Hello,

We are a small start-up that lends filming kits to cycling and climbing coaches. We need a handheld two-axis gimbal for an action camera, battery powered, with a clamp for the phone that shows the picture. The first ten should be with coaches within weeks, and we expect their comments to change it. After that we see about 50 a year. It is a mid-priced product: cost matters, but a unit that fails on a hillside costs us more.

The camera is a box 60 mm wide, 42 high and 30 deep, and weighs 100 g. It must go in without tools, with lens, shutter button, front display and side ports usable. Keep it steady in roll and pitch through 45° either way, at hand movements up to 200°/s. The coach pans by wrist.

One charge should last 1.2 hours. Our coaches own balance chargers for three-cell, 11.1 V lithium packs, so please use those.

Without camera and phone it may weigh 400 g. The handle needs at least 90 mm for the hand and may be no thicker than 45 mm where the hand closes round it. Its angle to the camera should be settable by hand over at least 80°.

Phones are 60 to 80 mm wide and weigh up to 200 g. The clamp should resist a pull of five times the phone's weight. A 20 N knock on the camera holder or phone clamp must not break anything. Use is outdoors but dry, 0 to 35 °C.

The stabilised head must fit the usual three-prong action-camera mounts (3 mm prongs, M5 screw), and the phone clamp a 1/4-20 tripod screw.

You know our maker's sort of workshop: machining, sheet metal, several kinds of printing, a laser, board assembly, and outside moulders, foundries, and spring and wire firms.

Regards

**Design reasoning**

**What the motors really have to do**

The camera weighs only 100 g, so the drive problem is smoothness and balance rather than strength. Two ways of driving the axes are open. Geared hobby servos are strong and cheap, but their tooth play goes straight into the picture. A brushless gimbal motor fixed directly to the next link has no play, and little torque. I choose the direct drive and make the balance good enough for it.

The motor is a bought 2208 outrunner, 28 mm across and 23 long. At 114 rpm/V it gives 0.073 N m per ampere of a phase. From 11.1 V a phase gets 11.1/√3 = 6.4 V, and 6.4 V over 11.5 Ω is 0.56 A, so the peak is 0.04 N m cold. I rate it at 0.02 N m, which costs about 1.3 W of heat.

The roll motor carries about 243 g: arm, pitch motor, cage, electronics and camera. If its axis ran through the middle of the camera, the pitch motor on one side would put the centre of mass about 14 mm off. That takes 0.243 × 9.81 × 0.014 = 0.033 N m just to stay level, more than the rating. So I move the roll axis 13 mm from the camera's middle towards the pitch motor. The remaining offset is about 1.2 mm, or 0.003 N m. Reaching 200°/s in 0.1 s adds an estimated 0.009 N m. The total of 0.012 fits. The pitch axis runs through the centre of mass of cage and camera.

The battery stays off the head for the same reason. A 56 g pack would add almost a third to what the pitch motor turns.

**Holding the camera from one side**

A yoke with a leg on each side of the camera would relieve the pitch motor's shaft. It would also stand over the camera's ports and add about 12 g of plastic plus a bearing. I use an L-shaped arm, 29 mm wide and 4.5 thick, and let the cage hang from the pitch motor.

The controller lies flat in a tray under the camera. As the cage pitches, the tray's lower rear edge sweeps a radius of 40.2 mm. The arm's rear leg stands 42.5 mm behind the axis, which leaves 2.3 mm. A 20 N knock at 45 mm twists this leg with 0.9 N m, about 9 MPa where the roll motor's lead passes through a slot. Printed ABS bears about twice that across its layers. The arm is printed on edge, so that the layers follow the bend. From the side, a knock at the cage's front edge gives 18 MPa at the slot, against about 30 along the layers.

Each motor sits in a cup with 0.75 mm of running gap round the bell. A lug on the driven link meets the ends of a notch in the cup's rim at ±55°. That leaves 10° beyond the working range and stops the link before a lead pulls tight.

The cage is open at the back. The camera pushes in past two sprung clips, while foam at the front, squeezed by 1 mm, keeps it against them. The arm's leg is in the way when the cage is level, so the user first turns the cage to a stop. The inertial sensor sits on the cage's roof, because it has to feel what the camera feels.

**Two prong joints and a phone**

The head ends in two 3 mm prongs, so it fits the coaches' own three-prong mounts. Between head and grip I put an adapter with three prongs for the head, two for the grip, and a deck for the phone clamp. The head joint turns through 97° and the grip joint through 113°.

Head and camera weigh about 275 g, with the camera 83 mm from the joint: at most 0.22 N m. I want the joint to hold about 1.5 N m. With four rubbing faces, a mean radius of 5 mm and friction of 0.25, that needs 300 N from the M5 thumbscrew, which is 0.3 N m at the fingers. A harder knock up or down makes the joint slip, which protects the pieces behind it.

The phone stands on a foot, under a jaw on a bent 2.5 mm stainless wire. Two springs in upright tubes pull the jaw down. The opening runs from 53.5 to 83.5 mm. Each spring gives 0.18 N/mm and is fitted 24 mm short of its free length, so the jaw presses with 9 N when shut, 11 N on a 60 mm phone and 19 N at full opening. Rubber pads hold both edges. A brass tube inside each spring ends the travel before the coils touch. It stops the jaw 3.5 mm above the widest phone, since 5 mm more would take the springs from about 870 to 950 MPa.

**What fifty a year and quick changes ask for**

There are thirteen kinds of plastic piece. Moulding would need a tool for each, and the first comments from coaches would make some of them scrap. I print them all.

Seven kinds are ABS filament prints: grip, battery lid, cups, arm, cage, tray and sensor cover. I turn each so that whatever has to spring or bend does so along the layers. The adapter, roll mount, both knobs, clamp body and clamp jaw are sintered in PA12. The adapter and roll mount are loaded in several directions, and filament would split between its layers. The pads are laser-cut rubber and foam.

**Power and leads**

The grip is 100 mm long, 32 wide and 34 deep, which just takes a 52 × 29 × 19 mm three-cell pack of 610 mAh. The pack drops through a hatch and slides 14 mm down the grip, so that both its plugs lie under the lid. The lid slides open without tools, and the pack must come out to be charged, on something that can't burn: a cell that fails on the charger could set the ABS grip alight. A rocker switch sunk into the grip's end cuts the supply.

The power pair hangs in a free loop from the grip's top to the tray. The roll motor's lead has its own loop across its joint. Hot glue or a collar holds these leads at the openings, so movement doesn't reach the solder. The 50 × 50 mm controller has a half bridge for each of the six motor phases and a 2 A fuse.

**Putting it together**

The roll motor goes onto the arm, followed by its cup and mount. Sensor and cover are screwed to the cage from inside. The pitch motor's four screws are reached through the cage's side windows, which line up with them. Then comes its cup. Once the leads have been drawn through their openings, the motor, sensor and power plugs go onto the bare controller, which drops into its tray. The tray is screwed under the cage, and the pitch motor is screwed to the arm last. Grip, adapter and head join with two thumbscrews, so the adapter can be exchanged in the field. Head and grip stay tied by the power lead, whose plug is inside the tray.

**Against the brief**

- Camera: goes in by hand; lens, shutter and display are open. The sensor lead's soft sleeve hangs across part of the rear port window and has to be pushed aside. Met, if the buyer confirms where the camera's ports and buttons lie.
- ±45° in roll and pitch: met with the arm set level, and stops at ±55°. With the arm 24° up, as drawn, only 21° of pitch is left one way.
- 200°/s: 0.012 N m needed against 0.02 rated. Met on paper, but the leads' drag must be measured and added; tuning to be tested.
- 1.2 hours: 80 % of 610 mAh at an estimated 0.4 A gives 1.2 h. There is no reserve, and near 0 °C the pack gives less, so a larger one is needed unless the current proves lower; to be tested.
- Three-cell charger: met, through the pack's balance lead.
- 400 g: about 350 g estimated. Met.
- Handle: 100 mm long, and 38 mm at its thickest, over the lid's thumb ridge. Met.
- Handle angle of 80°: met, with 97° at the head joint alone.
- Phones of 60 to 80 mm: met.
- Five times the phone's weight: the worst case is the 60 mm phone, where 11 N on two pads at a friction of 0.8 gives 18 N against 10 N along the pads. To be tested. A pull straight up meets the springs' 11 N and the phone's own 2 N, together 13 N against 10, but only 11 with the phone on its side. That is within the springs' tolerance, so they must be measured, and stiffened if weak. Springs that pressed with only 7 N would let the phone lift off the foot at 9 N. The price is a jaw that takes 19 N to open fully.
- 20 N knock: the clamp's tubes see 22 MPa and the adapter's deck 20, against about 42 for PA12. On the cage's motor side the printed pieces hold, while the roll motor's 3 mm shaft sees up to about 400 MPa, or 550 from a side knock at the cage's front edge. At the cage's free end a knock up or down bends the pitch motor's 3 mm shaft with 1.6 N m, about 600 MPa. That is the price of the one-sided arm, and it must be tested before I call this met. Plain unhardened steel would stay bent at 600 MPa, so both motors are ordered with hardened shafts.
- Prong mounts and tripod thread: both fit. On another mount the head still needs the grip's battery, so the grip must stay within reach of its lead.
- Dry use at 0 to 35 °C: a motor at its rated torque runs an estimated 35 K above the air, so about 70 °C inside an ABS cup. To be tested. The leads' EVA glue softens near that, so it must become a polyamide one. Nothing is sealed against rain.
- Price: not costed; quotes are needed before release.
- First ten within weeks: no moulds are needed, but delivery times are still to be asked.

Other trade-offs remain. The head goes limp when switched off, since there are no brakes. The phone clamp sits on a single screw and can be knocked askew. The clamp springs reach nearly 900 MPa at full opening, with a margin of only about 1.2 for long life.

design.py (build123d, millimetres) builds the pieces and their assembly, and ends with product, the parts list, where each made piece names the folder of its shop programs. Its other words: bodies: what moves as one, the first standing still; joins: how the copies of a body hold; joints: a tree, each at 0 in the pose drawn; after: joints that move first; holds_by: the pair that keeps a setting, or hand, or load; flexible: thin and springy; stops: copies that meet at the end of a range; springs: their two ends; cables: drawn only; order: each copy with the way it comes from, and how far; show: about six seconds of the product at work; stands: false if it is held, hung or bolted down; comes_out: pulls right out; prop: only held or worked on; in_place: wound, tied or threaded where it sits; yearly: how many are made in a year; spec: the ratings, loads, sizes and flows of such a product; drives: what moves each axis; tools: tool points with their payload. Part 1 of 2:

FILE: design.py
"""Handheld two-axis brushless gimbal for an action camera, with a battery grip and a phone clamp."""
import math

from build123d import *


BOTTOM = (Align.CENTER, Align.CENTER, Align.MIN)
TOP = (Align.CENTER, Align.CENTER, Align.MAX)
LEAD_IN = 0.4  # chamfer at the mouths of seats and bores
PLAY = 0.3  # between a printed pocket and what lies in it

# Screws and inserts
M3_CLEAR, M3_SINK, M2_CLEAR, M2_SINK = 3.4, 6.8, 2.4, 4.6
INSERT_D, INSERT_L = 3, 3  # M2 heat-set insert
TAPPING_D, TAPPING_L, TAPPING_HEAD, TAPPING_PILOT = 2.2, 16, 3.8, 1.8

# Gimbal motor 2208: M3 at 16 and 19 in the base, M3 at 12 in the bell
MOTOR_D, MOTOR_L, MOTOR_PLATE = 28, 23, 4
STATOR_D, STATOR_H, STATOR_Z, SLOTS, POLES = 22, 8, 7.5, 12, 14
TUBE_D, TUBE_OUT, TUBE_TOP = 9, 2.5, 16.5  # the bearing tube also pilots the base
SHAFT_D, SHAFT_OUT = 3, 2  # the shaft's stub pilots the bell
BEARING_D, BEARING_W, BEARING_LOW = 7, 3, -1
CLIP_GROOVE, CLIP_T = 2.3, 0.6
RING_Z, RING_T, MAGNET_T = 4.8, 1, 1.7
LEAD_Z, NOTCH_W, KEYWAY_X = 3, 4.8, 11  # the three leads leave the base by a notch, which is open to its face at the rim
BASE_HOLES = [(s * span / 2 * math.cos(math.radians(a)), s * span / 2 * math.sin(math.radians(a))) for span, a in ((16, 45), (19, 135)) for s in (1, -1)]
BELL_HOLES = [(12 / 2 * math.cos(math.radians(a)), 12 / 2 * math.sin(math.radians(a))) for a in (45, 135, 225, 315)]
THREAD_IN = 3.5  # how far a screw enters a motor

# Motor cup
CUP_D, CUP_BORE, CUP_FLOOR, CUP_GAP = 31.5, 29.5, 1.5, 1
DUCT_W, DUCT_OUT, DUCT_WALL, DUCT_BLEND = 12.5, 19.5, 1.5, 2
PASS_W, PASS_T = 8.6, 3.6  # an opening that a motor's plug goes through
ANCHOR_L, RIBBON_W, RIBBON_T = 4.4, 4, 1.3  # the hot glue that then fills it
KEY_PLAY, KEY_H, PEG_X, PEG_D, PEG_H = 0.2, 1.6, -12, 3, 1.3  # they clock the base in the cup, and the cup on its link
STOP_ANGLE, STOP_HALF, STOP_OUT, STOP_H = 55, 7, 17.5, 2.5  # a lug on the driven link runs in a notch of the cup's rim

# Camera
CAMERA_D, CAMERA_W, CAMERA_H, CAMERA_X = 30, 60, 42, 7
LENS_Y, LENS_Z, LENS_D = 17.5, 41, 20

# Board tray
TRAY_X0, TRAY_X1, TRAY_H, TRAY_FLOOR, TRAY_WALL, TRAY_END = -9, 45.5, 11.6, 1.6, 2, 5.7

# Camera cage
CAGE_D, CAGE_W, CAGE_TOP, CAGE_ROOF, CAGE_FRONT, CAGE_NEAR = 33.5, 68.5, 56.6, 2.6, 3, 2.6
CAMERA_Y = CAGE_NEAR + PLAY
CAGE_FAR = CAMERA_Y + CAMERA_W + PLAY  # inner face of the motor's wall
HOOD_OUT, HOOD_W, HOOD_R = 4.5, 30, 7
ROOF_WINDOW = (6, 30, 36, 59)  # x0, x1, y0, y1
SIDE_WINDOWS, SIDE_WINDOW_Z = ((8, 15.5), (19.5, 29)), (19, 49.5)
FRONT_WINDOW = (35, 60, 17, 50)  # y0, y1, z0, z1
BOSS_D = 22
CLIP_H, CLIP_L, NEAR_CLIP_Z, FAR_CLIP_Z, CLIP_BARB = 6, 4, 36, 45, 2
CLIP_ROOT, CLIP_SLIT = 7.5, 0.8  # each clip springs 2 mm on an arm 30 long: 0.9 % of strain
CUSHION_X, CUSHION_Y, CUSHION_Z, CUSHION_W, CUSHION_H, CUSHION_T = 5, 31.7, 39, 6, 26, 3
TRAY_SCREWS = [(3.4, 3.2), (3.4, 65.6), (30.5, 65.6)]
TRAY_SCREW_SUNK = 0.6
LIP_H = 1.5

# Sensor
COVER_X, COVER_Y, COVER_L, COVER_W, COVER_H, COVER_WALL = 17.75, 18, 27.5, 29, 13, 1.6
COVER_NOTCH_W, COVER_NOTCH_H = 5.5, 10
COVER_LIFT = 0.4  # the rim stands clear, so that the screws clamp the sensor
BOARD_T = 1.6
SENSOR_L, SENSOR_W, SENSOR_HOLES = 23, 25, [(0, -9), (0, 9)]
SENSOR_SOCKET = (-6, 0)

# Controller; places are from the board's middle
BOARD_SIDE, BOARD_PITCH, BOARD_HOLE, BOARD_Z = 50, 44, 2.2, 4
BOARD_X, BOARD_Y = (TRAY_X0 + TRAY_X1) / 2, TRAY_END + PLAY + BOARD_SIDE / 2
BOARD_HOLES = [(a * BOARD_PITCH / 2, b * BOARD_PITCH / 2) for a in (-1, 1) for b in (-1, 1)]
MOTOR_HEADERS = [(-6.75, 20.5), (3.25, 20.5)]  # pitch, roll
POWER_SOCKET, LINK_SOCKET, USB_Y = (19, -15), (5.75, -21.5), -10
USB_PLUG_W, USB_PLUG_H, USB_RISE = 10.6, 8.5, 1.2  # Micro-USB: the largest overmould, and its middle above the board
HEADER_PITCH, PH_PITCH, SH_PITCH = 2.54, 2, 1  # pin header, JST PH, JST SH
HEADER_BAR, HEADER_BACK, HEADER_PIN = 2.54, 1.5, 0.64
SERVO_PLUG_L, SERVO_PLUG_W, SERVO_PLUG_H, SERVO_BEVEL = 14, 7.8, 2.6, 1  # JR servo plug
TRAY_FAR, PLUG_BAY_Y, PLUG_BAY_W, LINK_POCKET = CAMERA_Y + CAMERA_W - 2, 65, 20, (18, 30, 2)
PH_FRONT, PH_BACK, PH_H, PH_PLUG_OUT = 6.25, 1.35, 4.8, 2
SH_FRONT, SH_BACK, SH_H, SH_PLUG_OUT = 2.6, 1.7, 2.9, 2
TAIL = 1  # clipped leads under the board
PINCH = 0.02  # a side, by which a plug grips
POWER_HOLE_Y, POWER_HOLE_Z, LINK_SLOT = 31, 8.4, (19, 37, 5, 9)
LEAD_W, LEAD_T, COLLAR_L, COLLAR_WALL = 3, 1.4, 1.5, 1  # the power lead and its stop

# Arm; x runs back along the roll axis, y along the pitch axis
ARM_T, ARM_W, ARM_REAR, ARM_SIDE, ARM_BEND = 4.5, 29, 42.5, 51.5, 9
PITCH_X, ROLL_Y, PITCH_Z = 18.5, 46, 30  # each axis runs by the centre of mass of what it carries, camera included
LEAD_SLOT_Y = CAGE_W - ROLL_Y + 3.5  # outboard of all that swings with the cage
PITCH_BASE = ARM_SIDE - CUP_FLOOR
ROLL_BASE = ARM_REAR + ARM_T + MOTOR_L
BOSS_Y = ROLL_Y + PITCH_BASE - MOTOR_L
MOUNT_X, MOUNT_T, MOUNT_D = ROLL_BASE + CUP_FLOOR, 4.6, 32.5
BASE_GRIP, HEAD_ROOM = 4.5, 6.2  # under and round the heads of the base screws
BELL_SCREW_LONG = 12

# Action-camera mount (GoPro standard): fingers 3 thick, ends 15 across, M5 thumbscrew
FINGER_T, FINGER_GAP, FINGER_R, FINGER_HOLE, FINGER_ROOM = 3, 3.2, 7.5, 5.3, 8.1
FINGER_PITCH = (FINGER_T + FINGER_GAP) / 2
TWO_W, THREE_W = 2 * FINGER_T + FINGER_GAP, 3 * FINGER_T + 2 * FINGER_GAP
NUT_AF, NUT_BOSS_D, NUT_BOSS_H, NUT_IN = 8, 13, 2, 5
NUT_POCKET = NUT_AF + 0.2  # nuts and bolt heads are glued in
HEAD_JOINT = (87, 19)  # from the crossing of the axes
GRIP_JOINT = (4, -20)  # from the head joint
SPINE_T, SPINE_FOOT = 6.4, -12  # the riser runs on down the roll mount, between its screws

# Thumbscrews
SHORT_KNOB, SHORT_BOLT, LONG_KNOB, LONG_BOLT = 27.5, 40, 40, 50
HOLLOW_R, HOLLOW_L, KNOB_CORE = 9, 15, 5.3

# Phone adapter
DECK_X, DECK_Z, DECK_SIDE, DECK_T = 24.5, FINGER_R, 22, 5
TRIPOD_D, TRIPOD_PITCH, TRIPOD_L, TRIPOD_INSERT_D = 6.35, 1.27, 12.7, 7.6  # tripod thread 1/4-20 UNC
TRIPOD_FLANGE_D, TRIPOD_FLANGE_T = 8.6, 1

# Phone clamp
POST_Y, POST_D, POST_TOP, POST_CAP = 21.5, 8.8, 56.5, 2.5
FIN_T, FIN_Y = 3.8, 14
FOOT_BACK, FOOT_OUT, FOOT_W, FOOT_T, FOOT_TIP, FOOT_R = -3.7, 25.5, 46, 7, 2, 9.5
FOOT_WINDOW, FOOT_WINDOW_W = (7.5, 18), 29.5
SOCKET_X, SOCKET_D, SOCKET_H = 3.5, 14.5, 9
PAD_T, PAD_INSET = 1.5, 1
PAD_BACK = POST_D / 2 + 1
WIRE_D, WIRE_R, WIRE_Z, WIRE_STEP, WIRE_NOSE, WIRE_END, WIRE_THREAD = 2.5, 3.5, 59, 11, 27.5, -6.5, 4
JAW_TRAVEL = 30
JAW_TOP, JAW_LIP, JAW_PAD_T, JAW_PAD_INSET = 3, 3, 1, 0.4
HEEL_X, HEEL_T = 5.5, 1.2  # under the wire the jaw reaches back over a thin phone that leans on the tubes
TAB_X, TAB_Z, TAB_D, TAB_T, TAB_NECK, DISH_R, DISH_DEPTH = 18.7, 13.5, 12.5, 4, 8, 12, 1
SPRING_D, SPRING_WIRE, SPRING_COILS, SPRING_FITTED, SPRING_FREE = 5.6, 0.55, 40, 58, 82  # 0.18 N/mm each; together 9 N on the shut jaw, 11 N on a phone 60 wide, 19 N at the stop
STOP_TUBE_D, STOP_TUBE_WALL = 4, 0.6
SPRING_SEAT = POST_TOP - POST_CAP - SPRING_FITTED
ROUND_NUT_D, ROUND_NUT_H = 5.5, 2.2  # DIN 546 M2.5

# Grip; x runs down the grip from its joint, z toward the lid
GRIP_TOP, GRIP_L, GRIP_W, GRIP_H, GRIP_R, GRIP_WALL = 10.5, 100, 32, 34, 5, 2
GRIP_END = GRIP_TOP + GRIP_L
HATCH_X0, HATCH_X1, HATCH_W = 20.5, 73.5, 20
LID_T, LID_LAP, LID_RIDGE = 2, 1.3, 2
LID_PLUG, LID_SLIDE, HOOK_T = 1.2, 4.5, 1.1  # the lid slides down the grip to open
TONGUE_ROOT, LID_BARB, BARB_X, BARB_W = 28.5, 0.5, 18.4, 10  # its detent is on a sprung tongue, which the thumb doesn't load
LUG_X, LUG_L, LUG_OUT = 54, 4, 0.9
ROOF_T, LEDGE_Z, BAY_X = 1.6, -9, 17
BATTERY_L, BATTERY_W, BATTERY_H, GUARD_L, GUARD_H = 52, 19, 29, 4, 17
BATTERY_SLIDE, BATTERY_STEP = 14, 0.8  # the pack drops in with its leads upright and slides down the grip; its plugs then lie under the lid
BATTERY_X, BATTERY_Z = (HATCH_X0 + HATCH_X1 - BATTERY_L) / 2 + BATTERY_SLIDE, ROOF_T - GRIP_H / 2
PULL_L, PULL_W, PULL_T = 20, 12, 0.2
FOAM_X, FOAM_L, FOAM_W, FOAM_T = 56, 20, 10, 3
SWITCH_SUNK, SWITCH_PANEL = 4, 1.6
LEAD_HOLE, LEAD_HOLE_D, GLUE_L = (-11, 9), 4, 5
PLUG_PLACE, PLUG_TILT, PLUG_W, PLUG_H, PLUG_L = (23.5, 0.7, 2.7), 40, 4, 6.6, 12  # JST RCY pair
PLUS, MINUS = 1.25, -1.25  # each pole's place from the middle, in both halves of the pair
BALANCE_X, BALANCE_Y, BALANCE_L, BALANCE_T = 29.3, -2.5, 7.5, 4.1  # JST XH plug
WIRE_WAY_Y = -11.8  # the wires run beside the pack

# Rocker switch
SWITCH_L, SWITCH_W, SWITCH_RIM, SWITCH_CUT_L, SWITCH_CUT_W, SWITCH_DEPTH, SWITCH_TILT = 15, 10.5, 1.5, 13.5, 8.5, 10.5, 11
SWITCH_TAB_W, SWITCH_TAB_L, SWITCH_TABS = 2.8, 6, [0, 5]

# The sensor's sleeve runs from the cover round the cage's corner to the tray
SLEEVE = [(35, 8, 60.5), (34.3, 2, 59.7), (33, -2.8, 54.5), (31.3, -3.4, 44), (28.6, -4.2, 30), (26.3, -7, 19), (24.6, -7.8, 11.5), (24, -3.5, 7.3)]
SLEEVE_W, SLEEVE_END, SLEEVE_T, SLEEVE_WALL, SLEEVE_STEPS = 9, 5.6, 3.2, 0.4, 12
DAB_D, DAB_H, DAB_AT = 7, 4, (29.5, 1.5, CAGE_TOP)

ARM_RISE, ADAPTER_TILT, GRIP_DROP, CLAMP_SWIVEL, KNOB_TURN = 24, 4, 29, -2, 100
DRIVE_RANGE = 45

ARM_AT = Pos(PITCH_X, ROLL_Y, PITCH_Z) * Rot(0, -ARM_RISE, 0)
PITCH_MOTOR = Plane((0, PITCH_BASE, 0), x_dir=(1, 0, 0), z_dir=(0, -1, 0))  # in the arm's frame
ROLL_MOTOR = Plane((ROLL_BASE, 0, 0), x_dir=(0, 1, 0), z_dir=(-1, 0, 0))
PITCH_AT, ROLL_AT = ARM_AT * PITCH_MOTOR.location, ARM_AT * ROLL_MOTOR.location
PITCH_BELL = Plane((PITCH_X, BOSS_Y, PITCH_Z), x_dir=(1, 0, 0), z_dir=(0, -1, 0))
ADAPTER_AT = ARM_AT * Pos(HEAD_JOINT[0], 0, HEAD_JOINT[1]) * Rot(0, -ADAPTER_TILT, 0)
CLAMP_AT = ADAPTER_AT * Pos(DECK_X, 0, DECK_Z + SOCKET_H) * Rot(0, 0, CLAMP_SWIVEL) * Pos(-SOCKET_X, 0, 0)
GRIP_AT = ADAPTER_AT * Pos(GRIP_JOINT[0], 0, GRIP_JOINT[1]) * Rot(0, ARM_RISE + ADAPTER_TILT + GRIP_DROP, 0)
SWITCH_PLANE = Plane((GRIP_END - SWITCH_SUNK, 0, 0), x_dir=(0, -1, 0), z_dir=(1, 0, 0))
BOARD_AT, SENSOR_AT = Pos(BOARD_X, BOARD_Y, BOARD_Z), Pos(COVER_X, COVER_Y, CAGE_TOP)


def block(x0, x1, y0, y1, z0, z1, mode=Mode.ADD):
    """A box between three pairs of faces, in the part that is being built."""
    with Locations(((x0 + x1) / 2, (y0 + y1) / 2, (z0 + z1) / 2)):
        Box(abs(x1 - x0), abs(y1 - y0), abs(z1 - z0), mode=mode)


def window(a0, a1, b0, b1, radius):
    """A rounded rectangle between two pairs of edges."""
    with BuildSketch(mode=Mode.PRIVATE) as opening:
        with Locations(((a0 + a1) / 2, (b0 + b1) / 2)):
            RectangleRounded(a1 - a0, b1 - b0, radius)
    return opening.sketch


def side(y):
    """The plane across the product at y; it is drawn in x and z, and faces -y."""
    return Plane.XZ.offset(-y)


def sector(inner, outer, half):
    """The part of a ring that lies within half degrees of +x."""
    with BuildSketch(mode=Mode.PRIVATE) as part:
        Circle(outer)
        Circle(inner, mode=Mode.SUBTRACT)
        Polygon((0, 0), *[(2 * outer * math.cos(math.radians(a)), 2 * outer * math.sin(math.radians(a))) for a in (-half, 0, half)], align=None, mode=Mode.INTERSECT)
    return part.sketch


def stop_lug(bell):
    """Stands on the link that a motor drives, beside the bell whose face is that plane."""
    with BuildPart(mode=Mode.PRIVATE) as lug:
        with BuildSketch(bell):
            add(sector(MOTOR_D / 2 + PLAY, STOP_OUT, STOP_HALF))
        extrude(amount=-CUP_GAP - STOP_H)
    return lug.part


def cup_peg(motor):
    """Stands on the link that carries a motor, and enters the floor of its cup."""
    with BuildPart(mode=Mode.PRIVATE) as peg:
        with BuildSketch(motor.offset(-CUP_FLOOR)):
            with Locations((PEG_X, 0)):
                Circle(PEG_D / 2)
        extrude(amount=PEG_H)
        chamfer(peg.faces().sort_by(Axis(motor.origin, motor.z_dir))[-1].edges(), LEAD_IN)
    return peg.part


def tube_seat(depth):
    """The blind, flat-bottomed seat for a motor's bearing tube, with a lead-in; its mouth is z = 0."""
    radius = (TUBE_D + PLAY) / 2
    with BuildPart(mode=Mode.PRIVATE) as seat:
        Cylinder(radius, depth, align=TOP)
        Cone(radius, radius + LEAD_IN, LEAD_IN, align=TOP)
    return seat.part


def servo_outline(play):
    """Across a servo plug that lies on y = 0; its keying bevels point down."""
    half, top = SERVO_PLUG_W / 2 + play, SERVO_PLUG_H if play == 0 else TRAY_H
    with BuildSketch(mode=Mode.PRIVATE) as outline:
        Polygon((SERVO_BEVEL - half, -play), (half - SERVO_BEVEL, -play), (half, SERVO_BEVEL - play), (half, top), (-half, top), (-half, SERVO_BEVEL - play), align=None)
    return outline.sketch


def make_camera_cage():
    roof, back = CAGE_TOP - CAGE_ROOF, CAMERA_X + CAMERA_D + 0.1
    with BuildPart() as cage:
        with BuildSketch(Plane.YZ):
            with Locations((CAGE_W / 2, (TRAY_H + CAGE_TOP) / 2)):
                wall = Rectangle(CAGE_W, CAGE_TOP - TRAY_H)
            chamfer(wall.vertices().group_by(Axis.Y)[-1], 0.8)
        extrude(amount=CAGE_D)
        with BuildSketch(Plane.YZ):  # lens hood
            with Locations((LENS_Y, CAGE_TOP - HOOD_W / 2)):
                RectangleRounded(HOOD_W, HOOD_W, HOOD_R)
        extrude(amount=-HOOD_OUT)
        chamfer(cage.faces().sort_by(Axis.X)[0].edges(), 0.6)
        with BuildSketch(Plane.XY.offset(TRAY_H)):  # camera pocket; the two front posts stop the camera and take the tray's screws
            post = CAMERA_X - 0.2
            Polygon((CAGE_D, CAGE_NEAR), (post, CAGE_NEAR), (post, post - 0.6), (CAGE_FRONT, post - 0.6), (CAGE_FRONT, CAGE_FAR - 2), (post, CAGE_FAR - 2), (post, CAGE_FAR), (CAGE_D, CAGE_FAR), align=None)
        extrude(amount=roof - TRAY_H, mode=Mode.SUBTRACT)
        with BuildSketch(Plane.XY.offset(roof)):  # over the shutter button
            add(window(*ROOF_WINDOW, 2))
        extrude(amount=CAGE_ROOF, mode=Mode.SUBTRACT)
        with BuildSketch(side(0)):  # over the camera's ports
            for x0, x1 in SIDE_WINDOWS:
                add(window(x0, x1, *SIDE_WINDOW_Z, 2.5))
        extrude(amount=-CAGE_NEAR, mode=Mode.SUBTRACT)
        with BuildSketch(Plane.YZ.offset(CAGE_FRONT)):  # lens and display openings
            add(window(*FRONT_WINDOW, 3))
            with Locations((LENS_Y, LENS_Z)):
                Circle(LENS_D / 2 + 1)
        extrude(amount=-CAGE_FRONT - HOOD_OUT, mode=Mode.SUBTRACT)
        with Locations(Plane((-HOOD_OUT, LENS_Y, LENS_Z), z_dir=(-1, 0, 0))):  # flared for the wide-angle lens
            CounterSinkHole(LENS_D / 2, LENS_D / 2 + 3, HOOD_OUT, 90)
        block(CAGE_FRONT, CUSHION_X, CUSHION_Y - CUSHION_W / 2, CUSHION_Y + CUSHION_W / 2, CUSHION_Z - CUSHION_H / 2, roof)  # rib for the camera's pad
        with BuildSketch(PITCH_BELL):  # seat of the pitch motor's bell
            Circle(BOSS_D / 2)
            add(sector(BOSS_D / 4, STOP_OUT, STOP_HALF))
        extrude(amount=BOSS_Y - CAGE_W + 1)
        add(stop_lug(PITCH_BELL))
        with Locations(PITCH_BELL.reverse()):
            CounterSinkHole((SHAFT_D + PLAY) / 2, (SHAFT_D + PLAY) / 2 + LEAD_IN, SHAFT_OUT + 1, 90)
        with Locations(PITCH_BELL.offset(BELL_SCREW_LONG - THREAD_IN)):
            with Locations(*BELL_HOLES):
                CounterSinkHole(M3_CLEAR / 2, M3_SINK / 2, BELL_SCREW_LONG, 90)
        for z in (FAR_CLIP_Z - CLIP_SLIT, FAR_CLIP_Z + CLIP_H):  # slits that free the far clip's arm
            block(CLIP_ROOT, CAGE_D, CAGE_FAR, CAGE_W, z, z + CLIP_SLIT, Mode.SUBTRACT)
        block(CLIP_ROOT, CAGE_D, CAGE_FAR + CAGE_NEAR, CAGE_W, FAR_CLIP_Z, FAR_CLIP_Z + CLIP_H, Mode.SUBTRACT)
        block(CLIP_ROOT, CAGE_D, CAGE_NEAR, CAGE_NEAR + CLIP_SLIT, roof, CAGE_TOP, Mode.SUBTRACT)  # along the sensor cover's foot: the whole near wall is its clip's arm
        for z, face, out in ((NEAR_CLIP_Z, CAGE_NEAR, -1), (FAR_CLIP_Z, CAGE_FAR, 1)):  # clips behind the camera, each with a thumb lug
            barb, neck, lug = face - out * (PLAY + CLIP_BARB), face + out * CAGE_NEAR, face + out * 4.5
            with BuildSketch(Plane.XY.offset(z)):
                outline = [(CAGE_D, face), (back, face), (back, barb), (back + 0.8, barb), (back + CLIP_L, face), (back + CLIP_L, lug), (back, lug), (back, neck), (CAGE_D, neck)]
                Polygon(*outline[::out], align=None)
            extrude(amount=CLIP_H)
        with Locations(Plane.XY.offset(TRAY_H).reverse()):
            with Locations(*[(x, -y) for x, y in TRAY_SCREWS]):
                Hole(TAPPING_PILOT / 2, 7)
        block(0, CAGE_FRONT, TRAY_END + PLAY / 2, TRAY_FAR - PLAY / 2, TRAY_H - LIP_H, TRAY_H)  # a lip and two tongues locate the tray; the tongues shut the motor plugs' troughs
        for x, y in MOTOR_HEADERS:
            block(BOARD_X + x - SERVO_PLUG_W / 2, BOARD_X + x + SERVO_PLUG_W / 2, CAGE_FAR, PLUG_BAY_Y, BOARD_Z + BOARD_T + SERVO_PLUG_H + PLAY, TRAY_H)
        with Locations(Plane.XY.offset(roof).reverse()):
            with Locations(*[(COVER_X + x, -COVER_Y - y) for x, y in SENSOR_HOLES]):
                CounterSinkHole(M2_CLEAR / 2, M2_SINK / 2, CAGE_ROOF, 90)
    return cage.part


def make_camera_pad():
    """Foam that presses the camera against the clips, so that it can't shake in the cage."""
    with BuildPart() as pad:
        with BuildSketch():
            RectangleRounded(CUSHION_W, CUSHION_H, 1.5)
        extrude(amount=CUSHION_T)
    return pad.part


def make_board_tray():
    board_top = BOARD_Z + BOARD_T
    with BuildPart() as tray:
        block(TRAY_X0, TRAY_X1, 0, CAGE_W, 0, TRAY_H)
        fillet(tray.edges().filter_by(Axis.Z), 1)
        chamfer(tray.faces().sort_by(Axis.Z)[0].edges(), 0.3)
        block(TRAY_X0 + TRAY_WALL, TRAY_X1 - TRAY_WALL, TRAY_END, TRAY_FAR, TRAY_FLOOR, TRAY_H, Mode.SUBTRACT)
        posts = [(BOARD_X + x, BOARD_Y + y) for x, y in BOARD_HOLES]
        with BuildSketch(Plane.XY.offset(TRAY_FLOOR)):  # board posts
            with Locations(*posts):
                Rectangle(7, 7)
        extrude(amount=BOARD_Z - TRAY_FLOOR)
        with Locations(*[(x, y, BOARD_Z) for x, y in posts]):
            Hole(INSERT_D / 2, BOARD_Z)
        block(*LINK_SLOT[:2], 0, TRAY_END, *LINK_SLOT[2:], Mode.SUBTRACT)  # for the sensor's plug
        block(*LINK_POCKET, TRAY_END, LINK_SLOT[2], TRAY_H, Mode.SUBTRACT)  # it is plugged in above the tray, and sinks in here with the board
        plugs = [BOARD_X + x for x, y in MOTOR_HEADERS]
        with BuildSketch(side(CAGE_W)):  # a trough for each motor plug, which takes it only the right way up
            with Locations(*[(x, board_top) for x in plugs]):
                add(servo_outline(PLAY / 2))
        extrude(amount=CAGE_W - TRAY_FAR, mode=Mode.SUBTRACT)
        block((sum(plugs) - PLUG_BAY_W) / 2, (sum(plugs) + PLUG_BAY_W) / 2, PLUG_BAY_Y, CAGE_W, 0, TRAY_H, Mode.SUBTRACT)  # bares the plugs' ends for the fingers
        with BuildSketch(Plane.YZ.offset(TRAY_X0)):  # notch for a micro USB plug; the port's flange drops into it with the board
            with Locations((BOARD_Y + USB_Y, board_top + USB_RISE - USB_PLUG_H / 2 - PLAY)):
                RectangleRounded(USB_PLUG_W + 3 * PLAY, TRAY_H, 1.5, align=(Align.CENTER, Align.MIN))
        extrude(amount=TRAY_WALL, mode=Mode.SUBTRACT)
        with BuildSketch(Plane.YZ.offset(TRAY_X1)):  # keyhole: the power plug passes its wide end, and the lead's collar stops behind the narrow one
            add(window(POWER_HOLE_Y + 3, POWER_HOLE_Y + 9.6, board_top - 0.4, TRAY_H - 1.4, 0.5))
            add(window(POWER_HOLE_Y - 1.8, POWER_HOLE_Y + 6, POWER_HOLE_Z - 0.9, POWER_HOLE_Z + 0.9, 0.8))
        extrude(amount=-TRAY_WALL, mode=Mode.SUBTRACT)
        with Locations(*[Location((x, y, TRAY_SCREW_SUNK), (180, 0, 0)) for x, y in TRAY_SCREWS]):
            CounterSinkHole(M2_CLEAR / 2, TAPPING_HEAD / 2 + 0.1, TRAY_H, 90)
    return tray.part


def make_sensor_cover():
    room = COVER_H - COVER_WALL
    with BuildPart() as cover:
        block(-COVER_L / 2, COVER_L / 2, -COVER_W / 2, COVER_W / 2, COVER_LIFT, COVER_H)
        fillet(cover.edges().filter_by(Axis.Z), 0.6)
        chamfer(cover.faces().sort_by(Axis.Z)[-1].edges(), 0.3)
        Box(COVER_L - 2 * COVER_WALL, COVER_W - 2 * COVER_WALL, room, align=BOTTOM, mode=Mode.SUBTRACT)
        with BuildSketch(Plane.XY.offset(BOARD_T)):  # posts that press the board down
            with Locations(*[(x, y + math.copysign(2, y)) for x, y in SENSOR_HOLES]):
                SlotOverall(10, 6, rotation=90)
            Rectangle(COVER_L - 1, COVER_W - 1, mode=Mode.INTERSECT)
        extrude(amount=room - BOARD_T)
        with Locations(*[(x, y, BOARD_T) for x, y in SENSOR_HOLES]):
            Cylinder(INSERT_D / 2, INSERT_L + 2.5, align=BOTTOM, mode=Mode.SUBTRACT)
        with BuildSketch(Plane.YZ.offset(COVER_L / 2)):  # the wires leave at the rear
            RectangleRounded(COVER_NOTCH_W, 2 * COVER_NOTCH_H, 1.5)
        extrude(amount=-COVER_WALL, mode=Mode.SUBTRACT)
    return cover.part


def make_arm():
    half, rear, far = ARM_W / 2, ARM_REAR + ARM_T, ARM_SIDE + ARM_T
    with BuildPart() as arm:
        with BuildSketch() as plan:
            Polygon((0, ARM_SIDE), (ARM_REAR, ARM_SIDE), (ARM_REAR, 0), (rear, 0), (rear, far), (0, far), align=None)
            fillet(plan.vertices().sort_by_distance((ARM_REAR, ARM_SIDE, 0))[0], ARM_BEND)
            fillet(plan.vertices().sort_by_distance((rear, far, 0))[0], ARM_BEND + ARM_T)
        extrude(amount=half, both=True)
        for plane in (side(far), Plane.YZ.offset(ARM_REAR)):  # round ends
            with BuildSketch(plane):
                Circle(half)
            extrude(amount=ARM_T)
        chamfer((arm.edges() - arm.edges().filter_by(Axis.Z)).filter_by(lambda e: e.length > ARM_T + 0.1), 0.5)
        add([cup_peg(PITCH_MOTOR), stop_lug(ROLL_MOTOR.offset(MOTOR_L))])
        with Locations(PITCH_MOTOR.offset(-CUP_FLOOR)):  # seat of the pitch motor's base
            add(tube_seat(2), mode=Mode.SUBTRACT)
        with Locations(PITCH_MOTOR.offset(-CUP_FLOOR - ARM_T).reverse()):
            with Locations(*[(x, -y) for x, y in BASE_HOLES]):
                CounterBoreHole(M3_CLEAR / 2, HEAD_ROOM / 2, CUP_FLOOR + ARM_T - BASE_GRIP, ARM_T)
        with Locations(Plane.YZ.offset(rear)):  # seat of the roll motor's bell
            CounterSinkHole((SHAFT_D + PLAY) / 2, (SHAFT_D + PLAY) / 2 + LEAD_IN, SHAFT_OUT + 0.5, 90)
        with Locations(ROLL_MOTOR.offset(MOTOR_L + ARM_T)):
            with Locations(*BELL_HOLES):
                CounterSinkHole(M3_CLEAR / 2, M3_SINK / 2, ARM_T, 90)
        with BuildSketch(Plane.YZ.offset(ARM_REAR)):  # passes the roll motor's plug and lead
            with Locations((LEAD_SLOT_Y, 0)):
                RectangleRounded(PASS_T, PASS_W, 0.8)
        extrude(amount=ARM_T, mode=Mode.SUBTRACT)
    return arm.part


def make_motor_cup():
    depth = MOTOR_L - CUP_GAP
    with BuildPart() as cup:
        with BuildSketch(Plane.XY.offset(-CUP_FLOOR)) as outline:
            Circle(CUP_D / 2)
            Rectangle(DUCT_OUT, DUCT_W, align=(Align.MIN, Align.CENTER))
            fillet(outline.vertices().filter_by(lambda v: CUP_D / 4 < v.X < CUP_D / 2), DUCT_BLEND)
            fillet(outline.vertices().group_by(Axis.X)[-1], 1)
        extrude(amount=CUP_FLOOR + depth)
        with BuildSketch(Plane.XZ):  # bore, with a seat that centres the motor's base
            seat, bore = (MOTOR_D + PLAY) / 2, CUP_BORE / 2
            Polygon((0, 0), (seat, 0), (seat, 2), (bore, 2 + bore - seat), (bore, depth - PLAY), (bore + PLAY, depth), (0, depth), align=None)
        revolve(axis=Axis.Z, mode=Mode.SUBTRACT)
        block(0, DUCT_OUT - DUCT_WALL, DUCT_WALL - DUCT_W / 2, DUCT_W / 2 - DUCT_WALL, 0, depth, Mode.SUBTRACT)  # the lead slides down this duct
        with BuildSketch(Plane.YZ.offset(DUCT_OUT)):
            with Locations((0, LEAD_Z)):
                RectangleRounded(PASS_W, PASS_T, 0.8)
        extrude(amount=-DUCT_WALL, mode=Mode.SUBTRACT)
        with BuildSketch(Plane.YZ.offset(KEYWAY_X + PLAY)):  # key for the notch in the motor's base
            key = Rectangle(NOTCH_W - KEY_PLAY, KEY_H, align=(Align.CENTER, Align.MIN))
            chamfer(key.vertices().group_by(Axis.Y)[-1], LEAD_IN)
        extrude(amount=MOTOR_D / 2 - KEYWAY_X)
        with BuildSketch(Plane.XY.offset(depth)):  # the stop lug meets the ends of this notch
            add(sector(CUP_D / 4, CUP_D, STOP_ANGLE + STOP_HALF))
        extrude(amount=-STOP_H - 0.5, mode=Mode.SUBTRACT)
        Hole((TUBE_D + PLAY) / 2)
        with Locations(*BASE_HOLES):
            Hole(M3_CLEAR / 2)
        with Locations((PEG_X, 0)):
            Hole((PEG_D + PLAY) / 2)
    return cup.part


def make_roll_mount():
    """In the arm's frame, with the plate's front face at x = 0."""
    joint_x, joint_z = HEAD_JOINT[0] - MOUNT_X, HEAD_JOINT[1]
    with BuildPart() as mount:
        with BuildSketch(Plane.YZ):
            Circle(MOUNT_D / 2)
        extrude(amount=MOUNT_T)
        chamfer(mount.faces().sort_by(Axis.X)[-1].edges(), 0.5)
        with BuildSketch(Plane.XZ):  # spine, riser and fingers
            under = joint_z - FINGER_R
            Polygon((0, SPINE_FOOT), (MOUNT_T, SPINE_FOOT), (SPINE_T, 3), (SPINE_T + 0.8, under - 2), (SPINE_T + 2.4, under), (joint_x, under), (joint_x, joint_z + FINGER_R), (0, joint_z + FINGER_R), align=None)
            with Locations((joint_x, joint_z)):
                Circle(FINGER_R)
                Circle(FINGER_HOLE / 2, mode=Mode.SUBTRACT)
        extrude(amount=TWO_W / 2, both=True)
        block(joint_x - FINGER_ROOM, joint_x + FINGER_ROOM, -FINGER_GAP / 2, FINGER_GAP / 2, 0, 2 * joint_z, Mode.SUBTRACT)
        with BuildSketch(Plane.YZ.offset(joint_x)):  # lead-in round the fingers' ends
            with Locations(*[(y + s * FINGER_T / 2, joint_z + FINGER_R) for y in (-FINGER_PITCH, FINGER_PITCH) for s in (-1, 1)]):
                RegularPolygon(LEAD_IN, 4)
        revolve(axis=Axis((joint_x, 0, joint_z), (0, 1, 0)), revolution_arc=180, mode=Mode.SUBTRACT)
        with Locations(Plane.YZ.offset(joint_x)):
            with Locations(*[(x, -y) for x, y in BASE_HOLES]):
                CounterBoreHole(M3_CLEAR / 2, HEAD_ROOM / 2, joint_x + CUP_FLOOR - BASE_GRIP, joint_x)
        with Locations(Plane.YZ.reverse()):
            add(tube_seat(1.4), mode=Mode.SUBTRACT)
        add(cup_peg(ROLL_MOTOR.offset(MOUNT_X)))
    return mount.part


def nut_boss(y):
    """The boss with a hexagonal pocket on the outer finger at y; its middle lies on the y axis."""
    plane = Plane((0, y, 0), x_dir=(1, 0, 0), z_dir=(0, math.copysign(1, y), 0))
    with BuildPart(mode=Mode.PRIVATE) as boss:
        with Locations(plane):
            Cone(NUT_BOSS_D / 2 + 0.7, NUT_BOSS_D / 2 - 0.3, NUT_BOSS_H, align=BOTTOM)
        with BuildSketch(plane):
            RegularPolygon(NUT_POCKET / 2, 6, major_radius=False)
        extrude(amount=NUT_BOSS_H, mode=Mode.SUBTRACT)
    return boss.part


def make_phone_adapter():
    """The head joint is the origin."""
    low_x, low_z = GRIP_JOINT
    front, under = DECK_X - DECK_SIDE / 2, DECK_Z - DECK_T
    with BuildPart() as adapter:
        with BuildSketch(Plane.XZ):
            Polygon((0, FINGER_R), (low_x - FINGER_R, 0), (low_x - FINGER_R, low_z), (low_x + FINGER_R, low_z), (front + 5, under), (front + 4, DECK_Z), align=None)
            with Locations((0, 0), GRIP_JOINT):
                Circle(FINGER_R)
        extrude(amount=THREE_W / 2, both=True)
        with BuildSketch(Plane.XY.offset(under)):  # deck for the phone clamp
            with Locations((DECK_X, 0)):
                RectangleRounded(DECK_SIDE, DECK_SIDE, 1)
        extrude(amount=DECK_T)
        with Locations((DECK_X, 0, DECK_Z)):
            Hole(3.3, DECK_T)
        for y in (-FINGER_PITCH, FINGER_PITCH):  # gaps for the roll mount's two fingers
            with BuildSketch(side(y)):
                Circle(FINGER_ROOM)
                with Locations((FINGER_ROOM, 0)):
                    Rectangle(3 * FINGER_ROOM, 2 * FINGER_ROOM, align=(Align.MAX, Align.MIN))
                Rectangle(2 * FINGER_ROOM, 2 * FINGER_ROOM, rotation=15, align=(Align.MAX, Align.CENTER))
            extrude(amount=FINGER_GAP / 2, both=True, mode=Mode.SUBTRACT)
        for y in (-2 * FINGER_PITCH, 0, 2 * FINGER_PITCH):  # room for the grip's three fingers
            with BuildSketch(side(y)):
                with Locations((low_x, low_z)):
                    Rectangle(3 * FINGER_ROOM, 2 * FINGER_ROOM)
            extrude(amount=FINGER_GAP / 2, both=True, mode=Mode.SUBTRACT)
        with BuildSketch(Plane.XZ):
            with Locations((0, 0), GRIP_JOINT):
                Circle(FINGER_HOLE / 2)
        extrude(amount=THREE_W, both=True, mode=Mode.SUBTRACT)
        add(nut_boss(-THREE_W / 2))
    return adapter.part


def make_grip():
    """The grip joint is the origin."""
    top, inner = GRIP_H / 2, GRIP_W / 2 - GRIP_WALL
    roof, bay_end = top - ROOF_T, GRIP_END - SWITCH_SUNK - SWITCH_PANEL
    with BuildPart() as grip:
        block(GRIP_TOP, GRIP_END, -GRIP_W / 2, GRIP_W / 2, -top, top)
        fillet(grip.edges() - grip.faces().sort_by(Axis.X)[0].edges(), GRIP_R)
        chamfer(grip.faces().sort_by(Axis.X)[0].edges(), 1)
        with BuildSketch(Plane.YZ.offset(BAY_X)):  # bay, with room for wires on each side of the battery
            half = [(inner, LEDGE_Z), (inner, roof - 2.5), (inner - 2.5, roof)]
            Polygon(*half, *[(-y, z) for y, z in half[::-1]], align=None)
        extrude(amount=bay_end - BAY_X, mode=Mode.SUBTRACT)
        block(HATCH_X0, HATCH_X1, -HATCH_W / 2, HATCH_W / 2, BATTERY_Z + BATTERY_STEP, top, Mode.SUBTRACT)  # hatch
        block(BATTERY_X + GUARD_L, BATTERY_X + BATTERY_L + PLAY, -HATCH_W / 2, HATCH_W / 2, BATTERY_Z, LEDGE_Z, Mode.SUBTRACT)  # the seat, behind a step, holds only the pack's edge, so that the cells can swell
        block(BAY_X, BARB_X + 1, -BARB_W / 2 - PLAY, BARB_W / 2 + PLAY, roof, roof + LID_BARB + 0.1, Mode.SUBTRACT)  # for the lid's detent
        notch = HATCH_W / 2 + LUG_OUT + PLAY  # the lid's lugs drop through here
        block(LUG_X + LID_SLIDE - PLAY, LUG_X + LID_SLIDE + LUG_L + PLAY, -notch, notch, roof, top, Mode.SUBTRACT)
        with BuildSketch(SWITCH_PLANE):  # the switch lies sunk, out of harm's way
            RectangleRounded(SWITCH_L + 4, SWITCH_W + 3, 1.5)
        extrude(amount=SWITCH_SUNK, mode=Mode.SUBTRACT)
        with BuildSketch(SWITCH_PLANE):
            Rectangle(SWITCH_CUT_L + 0.2, SWITCH_CUT_W)
        extrude(amount=-SWITCH_PANEL, mode=Mode.SUBTRACT)
        for y in (-2 * FINGER_PITCH, 0, 2 * FINGER_PITCH):
            with BuildSketch(side(y)):
                Rectangle(GRIP_TOP, 2 * FINGER_R, align=(Align.MIN, Align.CENTER))
                Circle(FINGER_R)
                Circle(FINGER_HOLE / 2, mode=Mode.SUBTRACT)
            extrude(amount=FINGER_T / 2, both=True)
        add(nut_boss(THREE_W / 2))
        with Locations(Plane.YZ.offset(GRIP_TOP)):
            with Locations(LEAD_HOLE):
                Hole(LEAD_HOLE_D / 2, BAY_X - GRIP_TOP)
    return grip.part


def make_battery_lid():
    """In the grip's frame, with the grip's face at z = 0."""
    x0, x1, half = HATCH_X0 - LID_LAP, HATCH_X1 + LID_LAP, HATCH_W / 2 - 0.2
    hook, tip, end = -ROOF_T - 0.2, BARB_X - 1.2, HATCH_X1 - LID_SLIDE
    low, crest = hook - HOOK_T, LID_BARB - ROOF_T
    with BuildPart() as lid:
        with BuildSketch(Plane.XZ):  # plate, with a ridge whose square face takes the thumb
            Polygon((x0, 0), (x1, 0), (x1, LID_T + LID_RIDGE - 1), (x1 - 1, LID_T + LID_RIDGE), (x1 - 3, LID_T + LID_RIDGE), (x1 - 3, LID_T), (x0 + 0.8, LID_T), (x0, LID_T - 0.8), align=None)
        extrude(amount=HATCH_W / 2 + LID_LAP, both=True)
        with BuildSketch(Plane.XZ) as plug:  # sprung tongue and plug; the plug meets the hatch's end just where the lugs stand under their notches
            Polygon((TONGUE_ROOT, 0), (TONGUE_ROOT, hook), (tip, hook), (tip, low), (TONGUE_ROOT + 3, low), (TONGUE_ROOT + 5, -LID_PLUG), (end, -LID_PLUG), (end, 0), align=None)
            fillet(plug.vertices().sort_by_distance((TONGUE_ROOT, hook, 0))[0], 0.6)
        extrude(amount=half, both=True)
        with BuildSketch(Plane.YZ.offset(LUG_X)):  # lugs that slide under the hatch's sides
            out = HATCH_W / 2 + LUG_OUT
            Polygon((half - 3, -LID_PLUG), (half - 1.4, low), (out, low), (out, hook), (half, hook), (half, -LID_PLUG), align=None)
            mirror(about=Plane.YZ)
        extrude(amount=LUG_L)
        with BuildSketch(Plane.XZ):  # detent, with ramps of 35 degrees
            Polygon((tip, hook), (2 * BARB_X - tip, hook), (BARB_X + 0.2, crest), (BARB_X - 0.2, crest), align=None)
        extrude(amount=BARB_W / 2, both=True)
    return lid.part


def make_battery_pad():
    """Foam that the lid squeezes onto the battery."""
    with BuildPart() as pad:
        with BuildSketch():
            RectangleRounded(FOAM_L, FOAM_W, 2)
        extrude(amount=FOAM_T)
    return pad.part


def bolt_seat(bolt):
    """Height of a thumbscrew's bolt head above the knob's foot."""
    return bolt - THREE_W - NUT_IN


def bolt_room(bolt, length):
    """The bore and the hexagonal pocket for a thumbscrew's bolt."""
    with BuildPart(mode=Mode.PRIVATE) as room:
        Cylinder(FINGER_HOLE / 2, length, align=BOTTOM)
        with BuildSketch(Plane.XY.offset(bolt_seat(bolt))):
            RegularPolygon(NUT_POCKET / 2, 6, major_radius=False)
        extrude(amount=length - bolt_seat(bolt))
    return room.part


def make_short_knob():
    with BuildPart() as knob:
        with BuildSketch(Plane.XZ):
            with BuildLine():
                Polyline((7.7, SHORT_KNOB), (0, SHORT_KNOB), (0, 0), (5.2, 0), (5.2, 1.5))
                Spline((5.2, 1.5), (4.1, 4.5), (3.9, 8), (4.2, 11), (5, 13.5))
                Polyline((5, 13.5), (5, 14.3), (4.8, 14.8))
                Spline((4.8, 14.8), (7.2, 18.5), (8.6, 23.5), (8.5, 26), (7.7, SHORT_KNOB))
            make_face()
        revolve(axis=Axis.Z)
        with BuildSketch(Plane.XZ) as hollow:  # three finger hollows leave three wings
            with Locations((0, SHORT_KNOB)):
                Rectangle(HOLLOW_R, 2 * HOLLOW_L, align=(Align.MIN, Align.CENTER))
            fillet(hollow.vertices().group_by(Axis.X)[-1], HOLLOW_R - 0.1)
        finger = revolve(axis=Axis.Z, mode=Mode.PRIVATE)
        with PolarLocations(HOLLOW_R + KNOB_CORE, 3, 30):
            add(finger, mode=Mode.SUBTRACT)
        add(bolt_room(SHORT_BOLT, SHORT_KNOB), mode=Mode.SUBTRACT)
    return knob.part


def make_long_knob():
    head = LONG_KNOB - 12.5
    with BuildPart() as knob:
        with BuildSketch(Plane.XZ):
            with BuildLine():
                Polyline((4.5, 19), (5.4, head - 2.5), (5.4, head - 1.5), (5, head - 0.7), (7, head + 1.2), (7, LONG_KNOB - 1.2), (6, LONG_KNOB), (0, LONG_KNOB), (0, 0), (5.7, 0), (5.7, 1.2))
                Spline((5.7, 1.2), (4.8, 4.5), (4.5, 9), tangents=((-0.4, 1), (0, 1)))
                Line((4.5, 9), (4.5, 19))
            make_face()
        revolve(axis=Axis.Z)
        with BuildSketch(Plane.XY.offset(head)):  # six flats for the fingers
            Circle(8)
            RegularPolygon(6.4, 6, major_radius=False, mode=Mode.SUBTRACT)
        extrude(amount=LONG_KNOB - head, mode=Mode.SUBTRACT)
        add(bolt_room(LONG_BOLT, LONG_KNOB), mode=Mode.SUBTRACT)
    return knob.part


def make_clamp_body():
    """The origin lies between the tubes, on the foot's top face."""
    posts = [(0, -POST_Y), (0, POST_Y)]
    with BuildPart() as body:
        with BuildSketch() as foot:
            with Locations((0, 0)):
                Rectangle(FOOT_OUT, FOOT_W, align=(Align.MIN, Align.CENTER))
            fillet(foot.vertices().group_by(Axis.X)[-1], FOOT_R)
            Rectangle(-2 * FOOT_BACK, 2 * POST_Y)
            add(window(*FOOT_WINDOW, -FOOT_WINDOW_W / 2, FOOT_WINDOW_W / 2, 2.5), mode=Mode.SUBTRACT)
        extrude(amount=-FOOT_T)
        with BuildSketch(Plane.XZ):  # the foot thins toward its tip
            Polygon((FOOT_WINDOW[0], -FOOT_T), (FOOT_OUT, -FOOT_T), (FOOT_OUT, -FOOT_TIP), align=None)
        extrude(amount=FOOT_W, both=True, mode=Mode.SUBTRACT)
        with Locations((SOCKET_X, 0)):
            Cylinder(SOCKET_D / 2, SOCKET_H, align=TOP)
        with BuildSketch(Plane.XY.offset(-FOOT_T)):
            with Locations(*posts):
                Circle(POST_D / 2)
        extrude(amount=FOOT_T + POST_TOP)
        with BuildSketch(Plane.YZ) as fins:
            Polygon((FIN_Y - 3, 0), (POST_Y, 0), (POST_Y, POST_TOP), (FIN_Y, POST_TOP), (FIN_Y, 3), align=None)
            fillet(fins.vertices().sort_by_distance((FIN_Y, 3, 0))[0], 4)
            mirror(about=Plane.YZ)
        extrude(amount=FIN_T / 2, both=True)
        with Locations((SOCKET_X, 0)):
            CounterBoreHole(TRIPOD_INSERT_D / 2 - 0.02, TRIPOD_FLANGE_D / 2, TRIPOD_FLANGE_T, SOCKET_H)
        with Locations(*[(x, y, -FOOT_T) for x, y in posts]):  # stepped bores for spring and wire
            Cylinder(SPRING_D / 2 + 0.25, FOOT_T + POST_TOP - POST_CAP, align=BOTTOM, mode=Mode.SUBTRACT)
            Cylinder(WIRE_D / 2 + 0.2, FOOT_T + POST_TOP, align=BOTTOM, mode=Mode.SUBTRACT)
    return body.part


def make_clamp_pad():
    with BuildPart() as pad:
        with BuildSketch() as outline:
            with Locations((PAD_BACK, 0)):
                Rectangle(FOOT_OUT - PAD_INSET - PAD_BACK, FOOT_W - 3 * PAD_INSET, align=(Align.MIN, Align.CENTER))
            fillet(outline.vertices().group_by(Axis.X)[-1], FOOT_R - PAD_INSET)
            add(window(0, FOOT_WINDOW[1], -FOOT_WINDOW_W / 2 - PAD_INSET, FOOT_WINDOW_W / 2 + PAD_INSET, 2.5), mode=Mode.SUBTRACT)
            fillet(outline.vertices().group_by(Axis.X)[0], 0.6)
        extrude(amount=PAD_T)
    return pad.part


def make_clamp_wire():
    near = [(0, -POST_Y, WIRE_END), (0, -POST_Y, WIRE_Z), (WIRE_STEP, -POST_Y, WIRE_Z), (WIRE_STEP, -WIRE_R, WIRE_Z), (WIRE_NOSE - WIRE_R, -WIRE_R, WIRE_Z)]
    with BuildPart() as wire:
        with BuildLine() as path:
            FilletPolyline(*near, radius=WIRE_R)
            ThreePointArc(near[-1], (WIRE_NOSE, 0, WIRE_Z), (WIRE_NOSE - WIRE_R, WIRE_R, WIRE_Z))
            FilletPolyline(*[(x, -y, z) for x, y, z in near[::-1]], radius=WIRE_R)
        with BuildSketch(Plane(near[0])):
            Circle(WIRE_D / 2)
        sweep(path=path.wire())
    return wire.part


def jaw_outline(inset=0):
    with BuildSketch(mode=Mode.PRIVATE) as outline:
        with Locations(((HEEL_X + WIRE_NOSE) / 2, 0)):
            SlotOverall(WIRE_NOSE - HEEL_X - 2 * inset, 2 * (WIRE_R - inset))
    return outline.sketch

def make_clamp_jaw():
    """The wire's plane is z = 0."""
    with BuildPart() as jaw:
        with BuildSketch(Plane.XY.offset(-JAW_LIP)):
            add(jaw_outline())
        extrude(amount=JAW_LIP + JAW_TOP)
        with BuildSketch(Plane.XZ):  # behind the wire only a heel is left
            Polygon((HEEL_X, HEEL_T - JAW_LIP), (WIRE_STEP, WIRE_D / 4), (WIRE_STEP, JAW_TOP), (HEEL_X, JAW_TOP), align=None)
        extrude(amount=WIRE_R, both=True, mode=Mode.SUBTRACT)
        fillet(jaw.faces().sort_by(Axis.Z)[-1].edges(), 0.6)
        with BuildSketch(Plane.XZ) as tab:  # pull tab
            with Locations((TAB_X, TAB_Z)):
                Circle(TAB_D / 2)
            with Locations((TAB_X - 1, 0)):
                Rectangle(TAB_NECK, TAB_Z, align=(Align.CENTER, Align.MIN))
            fillet(tab.vertices().filter_by(lambda v: JAW_TOP < v.Y < TAB_Z - 1), 2)
        extrude(amount=TAB_T / 2, both=True)
        fillet(jaw.edges().filter_by(Plane.XZ).filter_by(lambda e: e.center().Z > JAW_TOP + 0.1), 0.8)
        with Locations(*[(TAB_X, s * (TAB_T / 2 + DISH_R - DISH_DEPTH), TAB_Z) for s in (-1, 1)]):  # a dish for finger and thumb
            Sphere(DISH_R, mode=Mode.SUBTRACT)
        with BuildLine() as rim:  # the wire's loop slides into this groove
            Line((0, -WIRE_R), (WIRE_NOSE - WIRE_R, -WIRE_R))
            ThreePointArc((WIRE_NOSE - WIRE_R, -WIRE_R), (WIRE_NOSE, 0), (WIRE_NOSE - WIRE_R, WIRE_R))
            Line((WIRE_NOSE - WIRE_R, WIRE_R), (0, WIRE_R))
        with BuildSketch(Plane.YZ):
            with Locations((-WIRE_R, 0)):
                Circle(WIRE_D / 2 + 0.08)
        sweep(path=rim.wire(), mode=Mode.SUBTRACT)
    return jaw.part


def make_jaw_pad():
    with BuildPart() as pad:
        with BuildSketch():
            add(jaw_outline(JAW_PAD_INSET))
        extrude(amount=JAW_PAD_T)
    return pad.part


def ring(outer, inner, length, z=0):
    with BuildPart() as part:
        with BuildSketch(Plane.XY.offset(z)):
            Circle(outer / 2)
            Circle(inner / 2, mode=Mode.SUBTRACT)
        extrude(amount=length)
    return part.part


def make_clamp_spring():
    return ring(SPRING_D, SPRING_D - 2 * SPRING_WIRE, SPRING_FITTED)


def make_stop_tube():
    """It rides on the nut inside the spring, and meets the cap before the spring is solid."""
    return ring(STOP_TUBE_D, STOP_TUBE_D - 2 * STOP_TUBE_WALL, SPRING_FITTED - JAW_TRAVEL)


def header_pins(x, y):
    return [(x + k * HEADER_PITCH, y) for k in (-1, 0, 1)]


POWER_PINS = [(POWER_SOCKET[0] + s * PH_PITCH / 2, POWER_SOCKET[1]) for s in (1, -1)]  # plus, minus


def make_controller_board():
    with BuildPart() as board:
        with BuildSketch():
            RectangleRounded(BOARD_SIDE, BOARD_SIDE, 1)
            for places, d in ((BOARD_HOLES, BOARD_HOLE), ([p for h in MOTOR_HEADERS for p in header_pins(*h)], 1), (POWER_PINS, 0.75)):
                with Locations(*places):
                    Circle(d / 2, mode=Mode.SUBTRACT)
        extrude(amount=BOARD_T)
    return board.part


def make_sensor_board():
    with BuildPart() as board:
        with BuildSketch():
            RectangleRounded(SENSOR_L, SENSOR_W, 1)
            with Locations(*SENSOR_HOLES):
                Circle(BOARD_HOLE / 2, mode=Mode.SUBTRACT)
        extrude(amount=BOARD_T)
    return board.part


# The gimbal motor, as sold

def make_motor_base():
    with BuildPart() as base:
        Cylinder(MOTOR_D / 2, MOTOR_PLATE, align=BOTTOM)
        chamfer(base.edges().group_by(Axis.Z)[0], LEAD_IN)
        for x, z in ((TUBE_D / 2 + 2, LEAD_Z - 1), (KEYWAY_X, 0)):
            block(x, MOTOR_D / 2, -NOTCH_W / 2, NOTCH_W / 2, z, MOTOR_PLATE, Mode.SUBTRACT)
        with Locations((0, 0, -TUBE_OUT)):
            Cylinder(TUBE_D / 2, TUBE_OUT + TUBE_TOP, align=BOTTOM)
            Cylinder(BEARING_D / 2, TUBE_OUT + BEARING_LOW + BEARING_W, align=BOTTOM, mode=Mode.SUBTRACT)
        with Locations((0, 0, TUBE_TOP)):
            CounterBoreHole(BEARING_D / 2 - 0.5, BEARING_D / 2, BEARING_W)
        with Locations(*BASE_HOLES):
            Hole(1.5)
    return base.part


def make_motor_stator():
    with BuildPart() as stator:
        with BuildSketch(Plane.XY.offset(STATOR_Z)):
            Circle(STATOR_D / 2)
            Circle(STATOR_D / 2 - 0.9, mode=Mode.SUBTRACT)
            with PolarLocations(STATOR_D / 2, SLOTS, 180 / SLOTS):
                Rectangle(3, 1.2, mode=Mode.SUBTRACT)
            with PolarLocations(8, SLOTS):
                Rectangle(5, 1.4)
            Circle(5.8)
            Circle(TUBE_D / 2, mode=Mode.SUBTRACT)
        extrude(amount=STATOR_H)
    return stator.part


def make_motor_windings():
    with BuildPart() as coils:
        with BuildSketch(Plane.XY.offset(STATOR_Z - 1.6)):
            with PolarLocations(8, SLOTS):
                Trapezoid(4.7, 3.8, 77, rotation=90)
        extrude(amount=STATOR_H + 3.2)
        with Locations((0, 0, STATOR_Z + STATOR_H / 2)):
            with PolarLocations(8, SLOTS):
                Box(5, 1.4, STATOR_H, mode=Mode.SUBTRACT)
        add(ring(16, 13, 1, STATOR_Z - 2.2))  # the links from coil to coil
    return coils.part


def make_motor_magnets():
    inner = MOTOR_D / 2 - RING_T
    with BuildPart() as rotor:
        with BuildSketch(Plane.XY.offset(STATOR_Z - 0.5)):
            Circle(inner)
            Circle(inner - MAGNET_T, mode=Mode.SUBTRACT)
            with PolarLocations(inner - MAGNET_T / 2, POLES):
                Rectangle(2 * MAGNET_T, 1.2, mode=Mode.SUBTRACT)
        extrude(amount=STATOR_H + 1)
        add(ring(MOTOR_D, 2 * inner, MOTOR_L - MOTOR_PLATE - RING_Z, RING_Z))
    return rotor.part


def make_motor_bell():
    with BuildPart() as bell:
        with Locations((0, 0, MOTOR_L)):
            Cylinder(MOTOR_D / 2, MOTOR_PLATE, align=TOP)
            chamfer(bell.edges().group_by(Axis.Z)[-1], 1)
            Cylinder(2.15, MOTOR_L - TUBE_TOP, align=TOP)
        with Locations((0, 0, MOTOR_L + SHAFT_OUT)):
            Cylinder(SHAFT_D / 2, SHAFT_OUT + MOTOR_L + TUBE_OUT - 0.1, align=TOP)
        chamfer(bell.edges().group_by(Axis.Z)[-1], PLAY)
        add(ring(SHAFT_D + 1, CLIP_GROOVE, CLIP_T + 0.05, BEARING_LOW - CLIP_T - 0.05), mode=Mode.SUBTRACT)
        with Locations(*BELL_HOLES):
            Hole(1.5)
    return bell.part


def make_bearing_inner():
    return ring(4.3, SHAFT_D, BEARING_W)


def make_bearing_outer():
    return ring(BEARING_D, 4.4, BEARING_W)


def make_shaft_clip():
    with BuildPart() as clip:
        add(ring(5.8, CLIP_GROOVE, CLIP_T))
        block(0, 3, -1, 1, 0, CLIP_T, Mode.SUBTRACT)
    return clip.part


# Screws, nuts and inserts

def make_button_screw(d, length, head, height, key):
    with BuildPart() as screw:
        with BuildSketch(Plane.XZ):
            with BuildLine():
                Polyline((0.65 * key, height), (0, height), (0, -length), (0.38 * d, -length), (d / 2, 0.12 * d - length), (d / 2, 0), (head / 2, 0), (head / 2, 0.15 * height))
                RadiusArc((head / 2, 0.15 * height), (0.65 * key, height), -0.62 * head)
            make_face()
        revolve(axis=Axis.Z)
        with BuildSketch(Plane.XY.offset(height)):
            RegularPolygon(key / 2, 6, major_radius=False)
        extrude(amount=-0.6 * height, mode=Mode.SUBTRACT)
    return screw.part


def make_sunk_screw(d, length, head, key):
    with BuildPart() as screw:
        with BuildSketch(Plane.XZ):
            Polygon((0, -length), (0.4 * d, -length), (d / 2, 0.1 * d - length), (d / 2, (d - head) / 2), (head / 2, 0), (0, 0), align=None)
        revolve(axis=Axis.Z)
        with BuildSketch():
            RegularPolygon(key / 2, 6, major_radius=False)
        extrude(amount=-0.36 * d, mode=Mode.SUBTRACT)
    return screw.part


def make_pan_screw():
    with BuildPart() as screw:
        Cylinder(2, 1.6, align=BOTTOM)
        fillet(screw.edges().group_by(Axis.Z)[-1], 0.8)
        Cylinder(1, 5, align=TOP)
        with Locations((0, 0, 1.6)):
            for size in ((2, 0.45), (0.45, 2)):
                Box(*size, 0.9, align=TOP, mode=Mode.SUBTRACT)
    return screw.part


def make_hexagon_bolt(length):
    with BuildPart() as bolt:
        with BuildSketch():
            RegularPolygon(NUT_AF / 2, 6, major_radius=False)
        extrude(amount=3.5)
        Cylinder(2.5, length, align=TOP)
        chamfer(bolt.edges().group_by(Axis.Z)[0], 0.6)
    return bolt.part


def make_dome_nut():
    with BuildPart() as nut:
        with BuildSketch():
            RegularPolygon(NUT_AF / 2, 6, major_radius=False)
        extrude(amount=4)
        Cylinder(3.8, 6.2, align=BOTTOM)
        with Locations((0, 0, 6.2)):
            Sphere(3.8)
        Cylinder(2.5, 7, align=BOTTOM, mode=Mode.SUBTRACT)
    return nut.part


def make_hexagon_nut():
    with BuildPart() as nut:
        with BuildSketch():
            RegularPolygon(NUT_AF / 2, 6, major_radius=False)
            Circle(2.5, mode=Mode.SUBTRACT)
        extrude(amount=4.7)
    return nut.part


def make_tripod_insert():
    with BuildPart() as insert:
        Cylinder(TRIPOD_INSERT_D / 2, SOCKET_H, align=TOP)
        Cylinder(TRIPOD_FLANGE_D / 2, TRIPOD_FLANGE_T, align=TOP)
        Hole(TRIPOD_D / 2)
    return insert.part


def make_round_nut():
    with BuildPart() as nut:
        add(ring(ROUND_NUT_D, WIRE_D, ROUND_NUT_H))
        Box(ROUND_NUT_D, 1.2, 0.8, align=BOTTOM, mode=Mode.SUBTRACT)
    return nut.part


# Plugs and sockets; each socket stands on z = 0 and opens toward +y

def make_motor_header():
    rise = HEADER_BAR / 2
    with BuildPart() as header:
        block(-1.5 * HEADER_PITCH, 1.5 * HEADER_PITCH, HEADER_BACK, HEADER_BACK + HEADER_BAR, 0, HEADER_BAR)
        for x, y in header_pins(0, 0):
            pin = (x - HEADER_PIN / 2, x + HEADER_PIN / 2)
            block(*pin, -HEADER_PIN / 2, HEADER_PIN / 2, -BOARD_T - TAIL, rise)
            block(*pin, -HEADER_PIN / 2, HEADER_BACK + HEADER_BAR + 6, rise - HEADER_PIN / 2, rise + HEADER_PIN / 2)
    return header.part
